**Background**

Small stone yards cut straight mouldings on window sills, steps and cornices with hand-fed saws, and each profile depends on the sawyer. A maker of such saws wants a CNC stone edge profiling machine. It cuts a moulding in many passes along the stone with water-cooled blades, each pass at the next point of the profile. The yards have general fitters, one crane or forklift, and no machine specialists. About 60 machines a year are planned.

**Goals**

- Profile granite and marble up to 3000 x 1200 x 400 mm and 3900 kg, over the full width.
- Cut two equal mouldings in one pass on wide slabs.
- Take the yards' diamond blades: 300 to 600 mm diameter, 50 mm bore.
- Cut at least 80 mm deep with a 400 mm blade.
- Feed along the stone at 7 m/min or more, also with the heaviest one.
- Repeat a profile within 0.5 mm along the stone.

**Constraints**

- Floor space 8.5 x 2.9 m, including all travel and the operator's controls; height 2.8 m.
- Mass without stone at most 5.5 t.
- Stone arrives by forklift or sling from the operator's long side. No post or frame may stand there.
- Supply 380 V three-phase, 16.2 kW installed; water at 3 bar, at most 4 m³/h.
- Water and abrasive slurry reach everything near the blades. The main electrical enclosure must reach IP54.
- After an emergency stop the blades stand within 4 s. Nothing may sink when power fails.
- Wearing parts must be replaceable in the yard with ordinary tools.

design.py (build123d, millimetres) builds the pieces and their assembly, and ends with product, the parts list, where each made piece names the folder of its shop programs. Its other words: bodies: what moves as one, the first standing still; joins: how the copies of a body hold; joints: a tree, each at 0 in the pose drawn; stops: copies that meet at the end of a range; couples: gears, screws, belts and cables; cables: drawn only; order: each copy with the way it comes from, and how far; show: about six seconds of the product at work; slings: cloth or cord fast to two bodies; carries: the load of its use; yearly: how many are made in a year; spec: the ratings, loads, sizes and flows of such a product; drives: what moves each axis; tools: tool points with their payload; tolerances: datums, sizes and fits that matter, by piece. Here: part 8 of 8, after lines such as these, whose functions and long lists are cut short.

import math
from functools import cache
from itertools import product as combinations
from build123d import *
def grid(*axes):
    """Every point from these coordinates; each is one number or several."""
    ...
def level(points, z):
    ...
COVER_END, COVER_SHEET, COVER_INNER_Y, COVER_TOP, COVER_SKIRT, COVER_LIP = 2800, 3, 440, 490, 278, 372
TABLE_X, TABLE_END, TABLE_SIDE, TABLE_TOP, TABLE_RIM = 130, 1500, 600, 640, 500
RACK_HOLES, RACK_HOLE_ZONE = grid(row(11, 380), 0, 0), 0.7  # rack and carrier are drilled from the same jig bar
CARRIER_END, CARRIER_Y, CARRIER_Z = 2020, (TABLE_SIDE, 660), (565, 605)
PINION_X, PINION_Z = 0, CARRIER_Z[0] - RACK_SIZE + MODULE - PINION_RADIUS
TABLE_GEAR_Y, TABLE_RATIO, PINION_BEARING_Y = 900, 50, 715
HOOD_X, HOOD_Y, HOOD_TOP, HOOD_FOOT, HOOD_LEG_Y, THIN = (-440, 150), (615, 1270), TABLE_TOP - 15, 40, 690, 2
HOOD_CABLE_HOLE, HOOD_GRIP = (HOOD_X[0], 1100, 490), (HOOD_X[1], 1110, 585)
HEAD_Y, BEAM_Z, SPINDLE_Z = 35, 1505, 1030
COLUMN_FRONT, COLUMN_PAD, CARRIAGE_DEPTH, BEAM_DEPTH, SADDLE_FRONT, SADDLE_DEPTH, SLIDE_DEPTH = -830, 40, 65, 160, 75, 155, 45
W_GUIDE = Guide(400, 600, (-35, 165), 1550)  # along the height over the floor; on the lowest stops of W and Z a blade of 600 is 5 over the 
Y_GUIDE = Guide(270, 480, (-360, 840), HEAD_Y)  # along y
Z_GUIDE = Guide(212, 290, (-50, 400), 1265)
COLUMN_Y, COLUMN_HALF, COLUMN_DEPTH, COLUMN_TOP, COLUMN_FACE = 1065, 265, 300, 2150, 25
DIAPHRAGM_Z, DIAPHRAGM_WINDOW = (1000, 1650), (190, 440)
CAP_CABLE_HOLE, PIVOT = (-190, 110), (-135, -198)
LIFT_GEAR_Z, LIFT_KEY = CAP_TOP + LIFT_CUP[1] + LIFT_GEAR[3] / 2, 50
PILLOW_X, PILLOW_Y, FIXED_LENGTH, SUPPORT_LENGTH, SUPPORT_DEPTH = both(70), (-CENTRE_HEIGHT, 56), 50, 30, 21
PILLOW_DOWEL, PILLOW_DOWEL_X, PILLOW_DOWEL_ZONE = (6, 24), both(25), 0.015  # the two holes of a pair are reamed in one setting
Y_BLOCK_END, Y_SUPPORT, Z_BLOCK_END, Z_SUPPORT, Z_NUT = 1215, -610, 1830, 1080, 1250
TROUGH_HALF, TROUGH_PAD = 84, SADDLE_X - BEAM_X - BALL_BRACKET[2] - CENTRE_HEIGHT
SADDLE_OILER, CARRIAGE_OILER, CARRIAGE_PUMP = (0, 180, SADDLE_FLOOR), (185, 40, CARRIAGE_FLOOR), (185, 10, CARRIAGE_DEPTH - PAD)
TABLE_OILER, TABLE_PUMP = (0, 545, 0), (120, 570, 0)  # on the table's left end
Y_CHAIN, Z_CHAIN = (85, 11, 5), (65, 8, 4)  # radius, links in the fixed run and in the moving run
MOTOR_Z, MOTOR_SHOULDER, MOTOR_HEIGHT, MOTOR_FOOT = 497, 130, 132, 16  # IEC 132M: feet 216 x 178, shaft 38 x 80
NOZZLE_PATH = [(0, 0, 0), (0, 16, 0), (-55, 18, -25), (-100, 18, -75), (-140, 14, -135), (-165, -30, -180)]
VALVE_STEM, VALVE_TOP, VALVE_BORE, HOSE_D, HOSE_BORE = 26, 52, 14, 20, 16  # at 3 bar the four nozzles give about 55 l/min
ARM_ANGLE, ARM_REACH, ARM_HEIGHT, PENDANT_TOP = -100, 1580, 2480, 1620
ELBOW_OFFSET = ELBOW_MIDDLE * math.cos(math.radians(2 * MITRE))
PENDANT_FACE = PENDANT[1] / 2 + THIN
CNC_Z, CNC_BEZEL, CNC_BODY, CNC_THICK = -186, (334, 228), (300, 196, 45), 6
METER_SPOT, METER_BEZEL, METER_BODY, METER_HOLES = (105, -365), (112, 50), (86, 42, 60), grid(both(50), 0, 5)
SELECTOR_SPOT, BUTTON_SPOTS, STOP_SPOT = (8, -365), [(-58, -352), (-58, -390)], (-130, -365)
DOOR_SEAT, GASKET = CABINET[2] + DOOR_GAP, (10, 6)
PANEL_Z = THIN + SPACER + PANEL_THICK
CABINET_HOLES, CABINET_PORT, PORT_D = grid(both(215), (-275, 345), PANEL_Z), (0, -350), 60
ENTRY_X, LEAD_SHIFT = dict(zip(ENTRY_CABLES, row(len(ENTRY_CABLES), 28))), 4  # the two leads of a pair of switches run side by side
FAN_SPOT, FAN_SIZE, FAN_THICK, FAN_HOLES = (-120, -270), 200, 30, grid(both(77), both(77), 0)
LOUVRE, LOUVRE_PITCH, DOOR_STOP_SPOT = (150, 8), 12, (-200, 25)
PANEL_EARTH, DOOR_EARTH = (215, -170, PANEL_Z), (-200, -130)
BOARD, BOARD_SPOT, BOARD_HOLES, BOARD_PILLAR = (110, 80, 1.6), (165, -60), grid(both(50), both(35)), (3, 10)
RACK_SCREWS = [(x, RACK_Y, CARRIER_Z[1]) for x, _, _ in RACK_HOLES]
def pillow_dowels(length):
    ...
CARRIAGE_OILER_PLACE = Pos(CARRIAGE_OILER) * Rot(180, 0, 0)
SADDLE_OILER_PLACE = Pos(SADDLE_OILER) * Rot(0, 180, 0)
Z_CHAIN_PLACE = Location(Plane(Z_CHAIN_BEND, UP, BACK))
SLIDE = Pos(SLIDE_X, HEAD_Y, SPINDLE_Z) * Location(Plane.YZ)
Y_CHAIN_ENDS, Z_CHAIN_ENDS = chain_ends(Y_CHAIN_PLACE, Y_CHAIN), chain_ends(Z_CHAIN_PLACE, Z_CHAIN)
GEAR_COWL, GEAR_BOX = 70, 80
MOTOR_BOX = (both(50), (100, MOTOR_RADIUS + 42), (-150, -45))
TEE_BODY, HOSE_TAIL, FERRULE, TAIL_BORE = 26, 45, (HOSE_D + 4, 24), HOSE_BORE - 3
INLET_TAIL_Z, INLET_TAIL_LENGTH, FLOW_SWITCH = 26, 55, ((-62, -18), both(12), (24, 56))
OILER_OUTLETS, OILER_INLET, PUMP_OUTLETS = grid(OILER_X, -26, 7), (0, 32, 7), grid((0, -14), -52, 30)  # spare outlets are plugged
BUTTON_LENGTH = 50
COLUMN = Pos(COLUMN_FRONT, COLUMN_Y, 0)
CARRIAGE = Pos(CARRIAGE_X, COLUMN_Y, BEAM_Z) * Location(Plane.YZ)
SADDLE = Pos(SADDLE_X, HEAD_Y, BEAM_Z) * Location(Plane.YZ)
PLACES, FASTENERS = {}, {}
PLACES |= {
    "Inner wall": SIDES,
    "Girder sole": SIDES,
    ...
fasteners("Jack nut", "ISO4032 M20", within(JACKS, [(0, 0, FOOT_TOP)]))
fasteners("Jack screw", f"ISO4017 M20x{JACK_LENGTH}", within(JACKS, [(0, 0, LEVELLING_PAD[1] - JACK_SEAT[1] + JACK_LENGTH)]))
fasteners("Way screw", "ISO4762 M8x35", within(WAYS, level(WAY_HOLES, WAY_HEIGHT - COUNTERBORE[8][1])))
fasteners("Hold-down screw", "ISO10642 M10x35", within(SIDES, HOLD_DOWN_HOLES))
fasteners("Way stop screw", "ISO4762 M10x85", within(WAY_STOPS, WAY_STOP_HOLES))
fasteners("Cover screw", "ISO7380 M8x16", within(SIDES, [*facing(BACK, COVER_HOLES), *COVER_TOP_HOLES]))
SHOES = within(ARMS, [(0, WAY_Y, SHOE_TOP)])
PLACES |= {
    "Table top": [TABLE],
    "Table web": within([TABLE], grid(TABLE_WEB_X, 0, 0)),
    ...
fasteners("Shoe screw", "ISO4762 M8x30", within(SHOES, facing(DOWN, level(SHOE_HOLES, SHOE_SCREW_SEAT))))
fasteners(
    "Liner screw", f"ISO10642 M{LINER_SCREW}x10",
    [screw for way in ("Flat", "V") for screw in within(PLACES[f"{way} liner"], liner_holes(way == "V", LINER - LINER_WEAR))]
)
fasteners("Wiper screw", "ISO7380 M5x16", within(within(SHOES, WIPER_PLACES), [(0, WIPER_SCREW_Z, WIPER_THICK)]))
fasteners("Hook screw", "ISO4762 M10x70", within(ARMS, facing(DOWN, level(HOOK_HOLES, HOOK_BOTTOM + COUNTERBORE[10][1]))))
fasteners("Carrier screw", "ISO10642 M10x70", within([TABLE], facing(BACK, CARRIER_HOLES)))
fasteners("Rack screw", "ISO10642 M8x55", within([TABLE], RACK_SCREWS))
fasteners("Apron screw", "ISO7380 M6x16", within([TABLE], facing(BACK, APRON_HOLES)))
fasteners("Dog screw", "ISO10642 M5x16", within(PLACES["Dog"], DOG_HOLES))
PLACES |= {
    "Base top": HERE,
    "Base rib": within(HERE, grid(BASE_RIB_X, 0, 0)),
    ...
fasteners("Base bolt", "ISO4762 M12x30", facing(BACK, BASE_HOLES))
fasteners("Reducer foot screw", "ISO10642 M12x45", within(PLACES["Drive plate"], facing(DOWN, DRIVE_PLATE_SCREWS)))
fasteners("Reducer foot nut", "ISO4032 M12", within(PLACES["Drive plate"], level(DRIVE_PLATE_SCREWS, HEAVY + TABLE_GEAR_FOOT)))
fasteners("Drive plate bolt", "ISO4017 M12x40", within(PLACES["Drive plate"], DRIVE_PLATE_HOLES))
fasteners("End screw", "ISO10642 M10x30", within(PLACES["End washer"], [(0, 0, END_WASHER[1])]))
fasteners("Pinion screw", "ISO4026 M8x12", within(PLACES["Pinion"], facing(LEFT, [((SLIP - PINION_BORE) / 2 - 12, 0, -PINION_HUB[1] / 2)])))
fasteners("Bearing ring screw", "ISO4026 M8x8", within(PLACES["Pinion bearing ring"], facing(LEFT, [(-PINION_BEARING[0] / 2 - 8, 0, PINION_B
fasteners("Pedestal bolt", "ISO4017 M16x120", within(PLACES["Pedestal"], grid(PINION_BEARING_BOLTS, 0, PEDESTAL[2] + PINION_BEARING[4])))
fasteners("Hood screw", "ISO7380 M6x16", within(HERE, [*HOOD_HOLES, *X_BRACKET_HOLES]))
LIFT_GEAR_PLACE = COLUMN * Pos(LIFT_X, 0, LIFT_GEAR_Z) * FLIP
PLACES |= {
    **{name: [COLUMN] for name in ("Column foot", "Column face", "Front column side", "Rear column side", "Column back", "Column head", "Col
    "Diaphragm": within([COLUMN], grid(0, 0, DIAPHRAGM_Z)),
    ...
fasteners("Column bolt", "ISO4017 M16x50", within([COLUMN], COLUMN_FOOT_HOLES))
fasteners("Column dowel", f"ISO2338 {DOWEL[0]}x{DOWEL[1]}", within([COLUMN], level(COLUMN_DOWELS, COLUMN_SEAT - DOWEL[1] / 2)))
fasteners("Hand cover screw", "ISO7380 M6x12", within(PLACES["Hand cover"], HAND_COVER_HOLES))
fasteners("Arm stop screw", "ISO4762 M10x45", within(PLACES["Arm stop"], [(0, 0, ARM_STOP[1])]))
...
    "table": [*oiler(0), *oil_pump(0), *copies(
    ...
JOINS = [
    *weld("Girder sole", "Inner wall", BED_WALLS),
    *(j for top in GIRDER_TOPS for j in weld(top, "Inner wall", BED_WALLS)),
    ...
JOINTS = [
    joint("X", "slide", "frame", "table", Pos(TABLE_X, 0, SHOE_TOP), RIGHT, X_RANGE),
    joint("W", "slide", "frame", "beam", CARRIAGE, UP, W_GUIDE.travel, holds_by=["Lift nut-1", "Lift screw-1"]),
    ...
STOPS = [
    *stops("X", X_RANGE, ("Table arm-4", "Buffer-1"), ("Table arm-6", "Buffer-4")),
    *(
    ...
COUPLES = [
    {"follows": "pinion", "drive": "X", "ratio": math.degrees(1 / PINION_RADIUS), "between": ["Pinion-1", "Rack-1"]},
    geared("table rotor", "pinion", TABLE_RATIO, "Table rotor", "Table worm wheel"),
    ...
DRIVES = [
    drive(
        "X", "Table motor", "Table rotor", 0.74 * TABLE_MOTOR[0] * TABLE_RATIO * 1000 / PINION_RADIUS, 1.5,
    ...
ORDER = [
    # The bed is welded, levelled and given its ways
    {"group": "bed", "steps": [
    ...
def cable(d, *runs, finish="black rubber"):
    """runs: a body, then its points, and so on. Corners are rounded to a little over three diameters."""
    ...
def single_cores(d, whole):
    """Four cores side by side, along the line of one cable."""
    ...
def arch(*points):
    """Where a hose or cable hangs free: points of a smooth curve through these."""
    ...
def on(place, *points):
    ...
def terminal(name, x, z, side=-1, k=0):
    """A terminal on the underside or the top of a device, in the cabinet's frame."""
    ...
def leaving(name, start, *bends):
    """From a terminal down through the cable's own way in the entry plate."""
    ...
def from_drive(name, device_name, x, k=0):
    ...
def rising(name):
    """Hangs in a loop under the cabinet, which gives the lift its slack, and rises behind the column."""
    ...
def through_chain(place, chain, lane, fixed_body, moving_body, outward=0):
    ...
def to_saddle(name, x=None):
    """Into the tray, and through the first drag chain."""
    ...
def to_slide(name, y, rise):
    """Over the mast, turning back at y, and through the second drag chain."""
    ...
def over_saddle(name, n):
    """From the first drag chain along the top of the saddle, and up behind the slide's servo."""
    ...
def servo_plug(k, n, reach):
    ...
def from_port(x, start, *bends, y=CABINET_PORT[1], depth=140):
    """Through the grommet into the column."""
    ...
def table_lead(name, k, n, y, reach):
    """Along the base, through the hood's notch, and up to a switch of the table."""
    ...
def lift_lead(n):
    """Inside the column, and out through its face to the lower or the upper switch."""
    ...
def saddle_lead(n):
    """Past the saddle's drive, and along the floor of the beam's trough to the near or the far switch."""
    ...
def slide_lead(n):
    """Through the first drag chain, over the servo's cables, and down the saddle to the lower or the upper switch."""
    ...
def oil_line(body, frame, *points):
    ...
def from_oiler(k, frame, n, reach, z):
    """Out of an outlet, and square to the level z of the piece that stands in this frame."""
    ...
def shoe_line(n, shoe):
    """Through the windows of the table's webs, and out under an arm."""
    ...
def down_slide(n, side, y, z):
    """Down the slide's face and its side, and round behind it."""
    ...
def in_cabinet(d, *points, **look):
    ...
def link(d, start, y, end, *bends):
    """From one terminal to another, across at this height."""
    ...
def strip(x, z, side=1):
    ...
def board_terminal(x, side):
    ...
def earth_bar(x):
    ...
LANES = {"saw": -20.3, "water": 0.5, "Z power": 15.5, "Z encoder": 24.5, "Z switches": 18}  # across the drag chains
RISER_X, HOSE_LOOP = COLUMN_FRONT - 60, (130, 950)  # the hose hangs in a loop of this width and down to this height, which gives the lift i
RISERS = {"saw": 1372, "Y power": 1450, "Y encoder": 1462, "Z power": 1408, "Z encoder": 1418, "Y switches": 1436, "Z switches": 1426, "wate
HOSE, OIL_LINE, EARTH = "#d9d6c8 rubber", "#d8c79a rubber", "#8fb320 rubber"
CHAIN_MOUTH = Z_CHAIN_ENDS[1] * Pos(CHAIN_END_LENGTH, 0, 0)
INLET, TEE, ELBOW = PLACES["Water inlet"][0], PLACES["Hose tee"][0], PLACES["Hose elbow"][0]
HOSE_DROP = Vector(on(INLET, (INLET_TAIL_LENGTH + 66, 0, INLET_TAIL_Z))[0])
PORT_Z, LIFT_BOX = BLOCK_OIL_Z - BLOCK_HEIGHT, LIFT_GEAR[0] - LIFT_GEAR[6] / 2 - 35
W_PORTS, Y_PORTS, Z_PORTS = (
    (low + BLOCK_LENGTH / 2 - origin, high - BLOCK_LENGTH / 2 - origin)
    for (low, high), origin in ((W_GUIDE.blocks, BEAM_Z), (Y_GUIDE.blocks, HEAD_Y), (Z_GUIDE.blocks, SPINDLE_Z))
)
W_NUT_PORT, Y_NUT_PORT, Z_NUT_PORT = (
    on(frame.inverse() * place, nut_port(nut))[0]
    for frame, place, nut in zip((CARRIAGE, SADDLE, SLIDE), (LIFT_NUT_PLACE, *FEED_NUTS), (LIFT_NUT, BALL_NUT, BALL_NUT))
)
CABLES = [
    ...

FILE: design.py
    cable(
        11, "frame", *leaving("table", terminal("Table inverter", 40, 140), (-135, -280, 140)), (-1250, COLUMN_Y - ENTRY_X["table"], 392), (-1200, 1396, 392),
        (-640, 1396, 392), (HOOD_X[0] - 90, *HOOD_CABLE_HOLE[1:]),
        *((PINION_X - 200, y, HOOD_CABLE_HOLE[2]) for y in (HOOD_CABLE_HOLE[1], TABLE_GEAR_Y + GEAR_BOX / 2))),
    cable(
        5, "frame", *leaving("flow switch", strip(62, 42, -1), (62, -312, 42), (ENTRY_X["flow switch"], -312, 42)),
        (-1250, COLUMN_Y - ENTRY_X["flow switch"], 700), (-1250, 1370, 700), *on(INLET, (-120, 0, 40), (FLOW_SWITCH[0][0], 0, 40))),
    *single_cores(7, cable(
        16, "frame", *from_drive("saw", "Spindle inverter", 40), *rising("saw"), *to_saddle("saw"), *to_slide("saw", 62, 55),
        *on(CHAIN_MOUTH, (48, 0, LANES["saw"])), (-70, -150, 1812), (-30, -70, 1678), (-30, HEAD_Y + MOTOR_SHOULDER + MOTOR_BOX[2][0], 1678))),

    *(
        cable(d, "frame", *from_drive(name, "Servo drive", x), *rising(name), "beam", (RISER_X, RISERS[name], 1300), *servo_plug(0, n, 150))
        for n, (name, d, x) in enumerate((("Y power", 9, -25), ("Y encoder", 7, 5)))
    ),
    *(
        cable(d, "frame", *from_drive(name, "Servo drive", x, 1), *rising(name), *to_saddle(name), *over_saddle(name, n), *servo_plug(1, n, 35))
        for n, (name, d, x) in enumerate((("Z power", 9, -25), ("Z encoder", 7, 5)))
    ),
    *(
        cable(
            d, "frame", *start, *on(COLUMN, *((CAP_CABLE_HOLE[0], CAP_CABLE_HOLE[1] + y, height) for height in (DIAPHRAGM_Z[1] + 100, LIFT_GEAR_Z + z))),
            *on(LIFT_GEAR_PLACE, (x, -CAP_CABLE_HOLE[1] - y, -z), (x, LIFT_BOX, -z))
        )
        for d, start, x, y, z in (
            (9, from_port(-14, terminal("Lift inverter", 28, 120), (-47, -280, 120)), -160, 3.4, 0),
            (6, from_port(-4, strip(112, 44, -1), (112, -364, 44), y=-364), -140, -4.6, 20),
        )
    ),
    *(table_lead(name, 2 * n + k, n, y, reach) for k, (name, y, reach) in enumerate((("X switches", 664, 20), ("X end switches", 672, 30))) for n in (0, 1)),
    *(switch_lead(n) for switch_lead in (lift_lead, saddle_lead, slide_lead) for n in (0, 1)),
    cable(
        12, "frame", *from_port(1, strip(84, 60, -1), (84, CABINET_PORT[1], 60)), *on(POST, (0, 0, 1300), (0, 0, COLUMN_TOP - 100)),
        "arm",
        *on(
            ARM, (0, 0, ARM_HEIGHT - ELBOW_OFFSET), (ELBOW_OFFSET, 0, ARM_HEIGHT), (ARM_REACH - ELBOW_OFFSET, 0, ARM_HEIGHT),
            (ARM_REACH, 0, ARM_HEIGHT - ELBOW_OFFSET)
        ),
        "pendant", *on(PENDANT_PLACE, (0, 0, -105), (0, -35, -175), (0, -35, -240), (0, PENDANT_FACE - CNC_BODY[2], -240))),
    *(
        cable(
            3, "pendant",
            *on(PENDANT_PLACE, (x + 8 * k, PENDANT_FACE - CNC_BODY[2], -270), (x + 8 * k, -20 - 4 * k, -270), (x, -20 - 4 * k, z), (x, PENDANT_FACE - depth, z))
        )
        for k, ((x, z), depth) in enumerate([(METER_SPOT, METER_BODY[2]), *((spot, BUTTON_LENGTH) for spot in (SELECTOR_SPOT, *BUTTON_SPOTS, STOP_SPOT))])
    ),
    # In the cabinet: power, 24 V, the brakes, the second stop button, control leads and earth
    *(link(6, terminal("Main breaker", -20, z, 1), -156, terminal("Main contactor", 0, z, 1)) for z in (54, 62, 70)),
    *(link(6, terminal("Main contactor", -15, z), -300, terminal("Spindle inverter", -60, z), (-235, -300, z), (-235, 38, z)) for z in (92, 100, 108)),
    *(link(6, terminal("Main contactor", 10, z), -298, terminal("Feed breaker", -10, z)) for z in (50, 58, 66)),
    link(7, terminal("Feed breaker", -20, 96, 1), -158, terminal("Table inverter", -15, 96)),
    in_cabinet(7, terminal("Feed breaker", -20, 84, 1), terminal("Lift inverter", 25, 84)),
    *(link(7, terminal("Feed breaker", 2, z, 1), 75, terminal("Servo drive", 25, z, k=k)) for k, z in enumerate((72, 84))),
    link(6, terminal("Spindle inverter", 40, 52, 1), 350, terminal("Braking resistor", 0, 52, 1)),
    link(5, terminal("Main breaker", 20, 44, 1), -160, terminal("Control breaker", -8, 44, 1)),
    in_cabinet(3, terminal("Control breaker", 4, 90, 1), terminal("Power supply", 12, 90)),
    link(3, terminal("Power supply", 20, 55), -170, strip(56, 55)),
    in_cabinet(3, terminal("Safety relay", 0, 55), strip(70, 55)),
    link(3, terminal("Safety relay", 0, 110), -170, terminal("Main contactor", 15, 110, 1)),
    in_cabinet(
        4, *((-DOOR_STOP_SPOT[0], DOOR_STOP_SPOT[1], z) for z in (DOOR_SEAT + THIN + 1 - BUTTON_LENGTH, 130)),
        (terminal("Safety relay", 0, 130)[0], DOOR_STOP_SPOT[1], 130), terminal("Safety relay", 0, 130, 1)
    ),
    in_cabinet(3, terminal("Power supply", 15, 120), (25, -150, 120), (-FAN_SPOT[0], -140, 219), (-FAN_SPOT[0], FAN_SPOT[1] + FAN_SIZE / 2, 219)),
    *(link(3, board_terminal(x, -1), -150, strip(BOARD_SPOT[0] + x - 21, 55)) for x in (-38, -16, 22)),
    link(3, board_terminal(-8, 1), 15, terminal("Safety relay", 0, 55, 1)),
    link(3, terminal("Safety relay", 0, 96, 1), 60, terminal("Servo drive", 0, 96, k=1)),
    link(3, board_terminal(9, 1), 40, terminal("Servo drive", -25, 170, k=1)),
    link(3, strip(92, 62), 60, terminal("Servo drive", -20, 62)),
    in_cabinet(3, strip(105, 66), terminal("Servo drive", -20, 66, k=1)),
    link(3, strip(62, 66), -170, terminal("Spindle inverter", 65, 66), (46, -150, 66), (46, 35, 66)),
    *(link(3, strip(x, z), y, terminal(name, 15, z)) for name, x, y, z in (("Lift inverter", 78, -150, 60), ("Table inverter", 84, -146, 45))),
    in_cabinet(6, terminal("Main breaker", 25, 97), (-73, -335, 80), (115, -335, 80), earth_bar(-35) + Vector(0, 0, 35), earth_bar(-35), finish=EARTH),
    in_cabinet(6, earth_bar(25), earth_bar(25) + Vector(0, 0, 70), (215, -290, 84), (*PANEL_EARTH[:2], 84), (*PANEL_EARTH[:2], PANEL_Z + 5), finish=EARTH),
    in_cabinet(
        4, earth_bar(35), earth_bar(35) + Vector(0, 0, 90), (245, -220, 130), (-DOOR_EARTH[0], DOOR_EARTH[1], 170),
        (-DOOR_EARTH[0], DOOR_EARTH[1], DOOR_SEAT - 14), finish=EARTH
    ),
    # Cooling water, in wire-reinforced hose that bends to a radius of 50
    cable(
        HOSE_D, "frame", *on(INLET, (INLET_TAIL_LENGTH, 0, INLET_TAIL_Z)), HOSE_DROP,
        *((HOSE_DROP.X + x, HOSE_DROP.Y - 8, HOSE_LOOP[1]) for x in (0, HOSE_LOOP[0])),
        "beam", (HOSE_DROP.X + HOSE_LOOP[0], RISERS["water"], BEAM_Z), *to_saddle("water", HOSE_DROP.X + HOSE_LOOP[0]),
        *to_slide("water", 40, 25), *on(CHAIN_MOUTH, (70, 0, LANES["water"])),
        *arch((-120, -185, 1858), (-24, -200, 1840), (185, -220, 1768), (358, -250, 1640), (430, -280, 1485), (345, -288, 1315)),
        *on(TEE, *((0, 0, TEE_BODY / 2 + HOSE_TAIL + z) for z in (35, 0))), finish=HOSE),
    cable(
        HOSE_D, "slide", *on(TEE, *((0, HOSE_TAIL + y, TEE_BODY / 2) for y in (0, 45))), *arch((345, -130, 1176), (380, HEAD_Y, 1156), (345, 200, 1176)),
        *on(ELBOW, *((0, HOSE_TAIL + y, TEE_BODY / 2) for y in (45, 0))), finish=HOSE),
    # Oil for the table's six shoes
    oil_line(
        "table", LEFT_END, Vector(TABLE_PUMP) + PUMP_OUTLETS[0], (TABLE_PUMP[0], 495, 30), (70, 495, 30), (70, 605, 7), (0, 605, 7),
        Vector(TABLE_OILER) + OILER_INLET
    ),
    *(shoe_line(n, shoe) for n, shoe in enumerate(SHOES[3:] + SHOES[:3])),
    # Oil for the carriage's four blocks and the lift nut; it passes the carriage by a tooling hole
    oil_line(
        "beam", CARRIAGE, Vector(CARRIAGE_PUMP) + PUMP_OUTLETS[0], *grid(CARRIAGE_PUMP[0], -80, (CARRIAGE_PUMP[2] + 30, 25)), (CARRIAGE_OILER[0], -50, 25),
        *on(CARRIAGE_OILER_PLACE, (0, 55, 7), OILER_INLET)
    ),
    *(
        oil_line("beam", CARRIAGE, *from_oiler(1, CARRIAGE, n, reach, PORT_Z), *route)
        for n, reach, route in (
            (0, 14, grid(W_GUIDE.lines[0], (80, W_PORTS[0]), PORT_Z)),
            (1, 24, grid(W_GUIDE.lines[0], (90, W_PORTS[1]), PORT_Z)),
            (2, 34, [(-75, 100, PORT_Z), *grid(-75, (100, W_NUT_PORT[1]), W_NUT_PORT[2]), W_NUT_PORT]),
            (4, 44, grid(W_GUIDE.lines[1], (180, W_PORTS[1]), PORT_Z)),
            (5, 24, grid(W_GUIDE.lines[1], (-90, W_PORTS[0]), PORT_Z)),
        )
    ),
    # Oil for the saddle's four blocks and its nut
    oil_line(
        "saddle", SADDLE,
        *on(SADDLE.inverse() * PLACES["Oil pump"][2], *(Vector(PUMP_OUTLETS[1]) + (0, -drop, z) for drop, z in ((0, 0), (17, 0), (17, -122)))),
        (0, 238, -12), *on(SADDLE_OILER_PLACE, (0, 58, 7), OILER_INLET)
    ),
    *(
        oil_line("saddle", SADDLE, *from_oiler(2, SADDLE, n, reach, PORT_Z), *route)
        for n, reach, route in (
            *((n, 19, [(x, Y_GUIDE.lines[1], PORT_Z)]) for n, x in zip((5, 0), Y_PORTS)),
            *((n, 39, [*grid(0.7 * x, (115, Y_GUIDE.lines[0]), PORT_Z), (x, Y_GUIDE.lines[0], PORT_Z)]) for n, x in zip((4, 1), Y_PORTS)),
            (3, 59, [*grid(Y_NUT_PORT[0], 74, (PORT_Z, Y_NUT_PORT[2])), Y_NUT_PORT]),
        )
    ),
    # Oil for the slide's four blocks and its nut
    cable(
        4, "saddle", *on(PLACES["Oil pump"][2], PUMP_OUTLETS[0], (0, -75, 30), (32, -75, 30), (32, 100, 30), (32, 165, 55)),
        *on(Z_CHAIN_ENDS[0], (76, 32, 15), (76, 0, 15)), *through_chain(Z_CHAIN_PLACE, Z_CHAIN, 15, "saddle", "slide"), *on(CHAIN_MOUTH, (25, 0, 15)),
        *on(PLACES["Oiler"][3], (0, 105, 7), OILER_INLET), finish=OIL_LINE),
    *(
        oil_line("slide", SLIDE, *down_slide(n, side, y, z), *grid(side * Z_GUIDE.lines[1], (y, port), PORT_Z))
        for side, outlets in ((-1, (0, 2)), (1, (5, 3))) for n, port, y, z in zip(outlets, Z_PORTS[::-1], (248, 222), (50, 62))
    ),
    oil_line("slide", SLIDE, *down_slide(1, -1, 235, 56), (-75, 235, PORT_Z), *grid(-75, (235, Z_NUT_PORT[1]), Z_NUT_PORT[2]), Z_NUT_PORT),
]

NOZZLE_MOUTH = (Vector(NOZZLE_PATH[-1]) * 19 + Vector(NOZZLE_PATH[-2])) / 20
FLOWS = [
    {"of": "water", "bar": 3, "in": on(fitting, mouth)[0], "out": on(nozzle, NOZZLE_MOUTH)[0], "open": {valve: 0}, "shut": {valve: 90}, "bore": 5}
    for valve, fitting, mouth, nozzle in zip(
        ("near valve", "far valve"), (TEE, ELBOW), ((0, 0, TEE_BODY / 2 + HOSE_TAIL - 3), (0, HOSE_TAIL - 3, TEE_BODY / 2)), PLACES["Rear nozzle"]
    )
]


def positions(points, zone):
    return {"features": [{"at": list(point), "position": zone} for point in points]}


TOLERANCES = {
    # The second dowel's hole is drilled and reamed H7 through both pieces once they are aligned and bolted; they are marked and stay a pair
    "together": [["Carriage", "Beam"], ["Slide", "Spindle housing"]],
    "Beam": positions(grid(Y_BLOCK_END - FIXED_LENGTH / 2, PILLOW_DOWEL_X, TROUGH_PAD), PILLOW_DOWEL_ZONE),
    "Saddle": positions(grid(PILLOW_DOWEL_X, Z_BLOCK_END - BEAM_Z - FIXED_LENGTH / 2, SADDLE_FRONT), PILLOW_DOWEL_ZONE),
    "Fixed block": positions(pillow_dowels(FIXED_LENGTH), PILLOW_DOWEL_ZONE),
    "Support block": positions(pillow_dowels(SUPPORT_LENGTH), PILLOW_DOWEL_ZONE),
    "Rack": positions(RACK_HOLES, RACK_HOLE_ZONE),
    "Rack carrier": positions(level(RACK_SCREWS, CARRIER_Z[0]), RACK_HOLE_ZONE),
}

product = {
    "name": "CNC stone edge profiling machine",
    "yearly": 60,
    "pieces": PIECES,
    "bodies": BODIES,
    "joins": JOINS,
    "joints": JOINTS,
    "stops": STOPS,
    "couples": COUPLES,
    "drives": DRIVES,
    "tools": [{"on": "Table top-1", "at": [TABLE_X, 0, TABLE_TOP], "payload_kg": 3900}, {"on": "Spindle-1", "at": list(BLADES[0].position), "payload_kg": 15}],
    "slings": [
        *([f"{side} beam bellows-1", "saddle", "beam"] for side in ("Near", "Far")),
        *([f"{side} column bellows-1", "frame", "beam"] for side in ("Upper", "Lower")),
        ["Slide bellows-1", "slide", "saddle"],
        ["Y chain-1", "beam", "saddle"],
        ["Z chain-1", "saddle", "slide"],
    ],
    "cables": CABLES,
    "order": ORDER,
    "tolerances": TOLERANCES,
    "show": [
        {"move": {"W": 60, "Z": 120, "X": 1000, "pendant": -20, "spindle": 720}, "seconds": 1.2},
        {"move": {"Y": -120, "Z": -20, "W": 0, "spindle": 1440}, "seconds": 0.8},
        {"move": {"X": -1000, "spindle": 3240}, "seconds": 1.6, "steady": True},
        {"move": {"Y": 60, "Z": 40, "spindle": 3960}, "seconds": 0.6},
        {"move": {"X": 1000, "spindle": 5760}, "seconds": 1.6, "steady": True},
        {"move": {"X": 0, "Y": 0, "Z": 0, "pendant": 0, "spindle": 6480}, "seconds": 1},
    ],
    "carries": [{"on": ["Table top-1"], "newtons": 38000}],
    "spec": {"size": [2 * COVER_END, None, None], "grams": 4500000, "volts": 380, "watts": 16200, "flows": FLOWS},
}
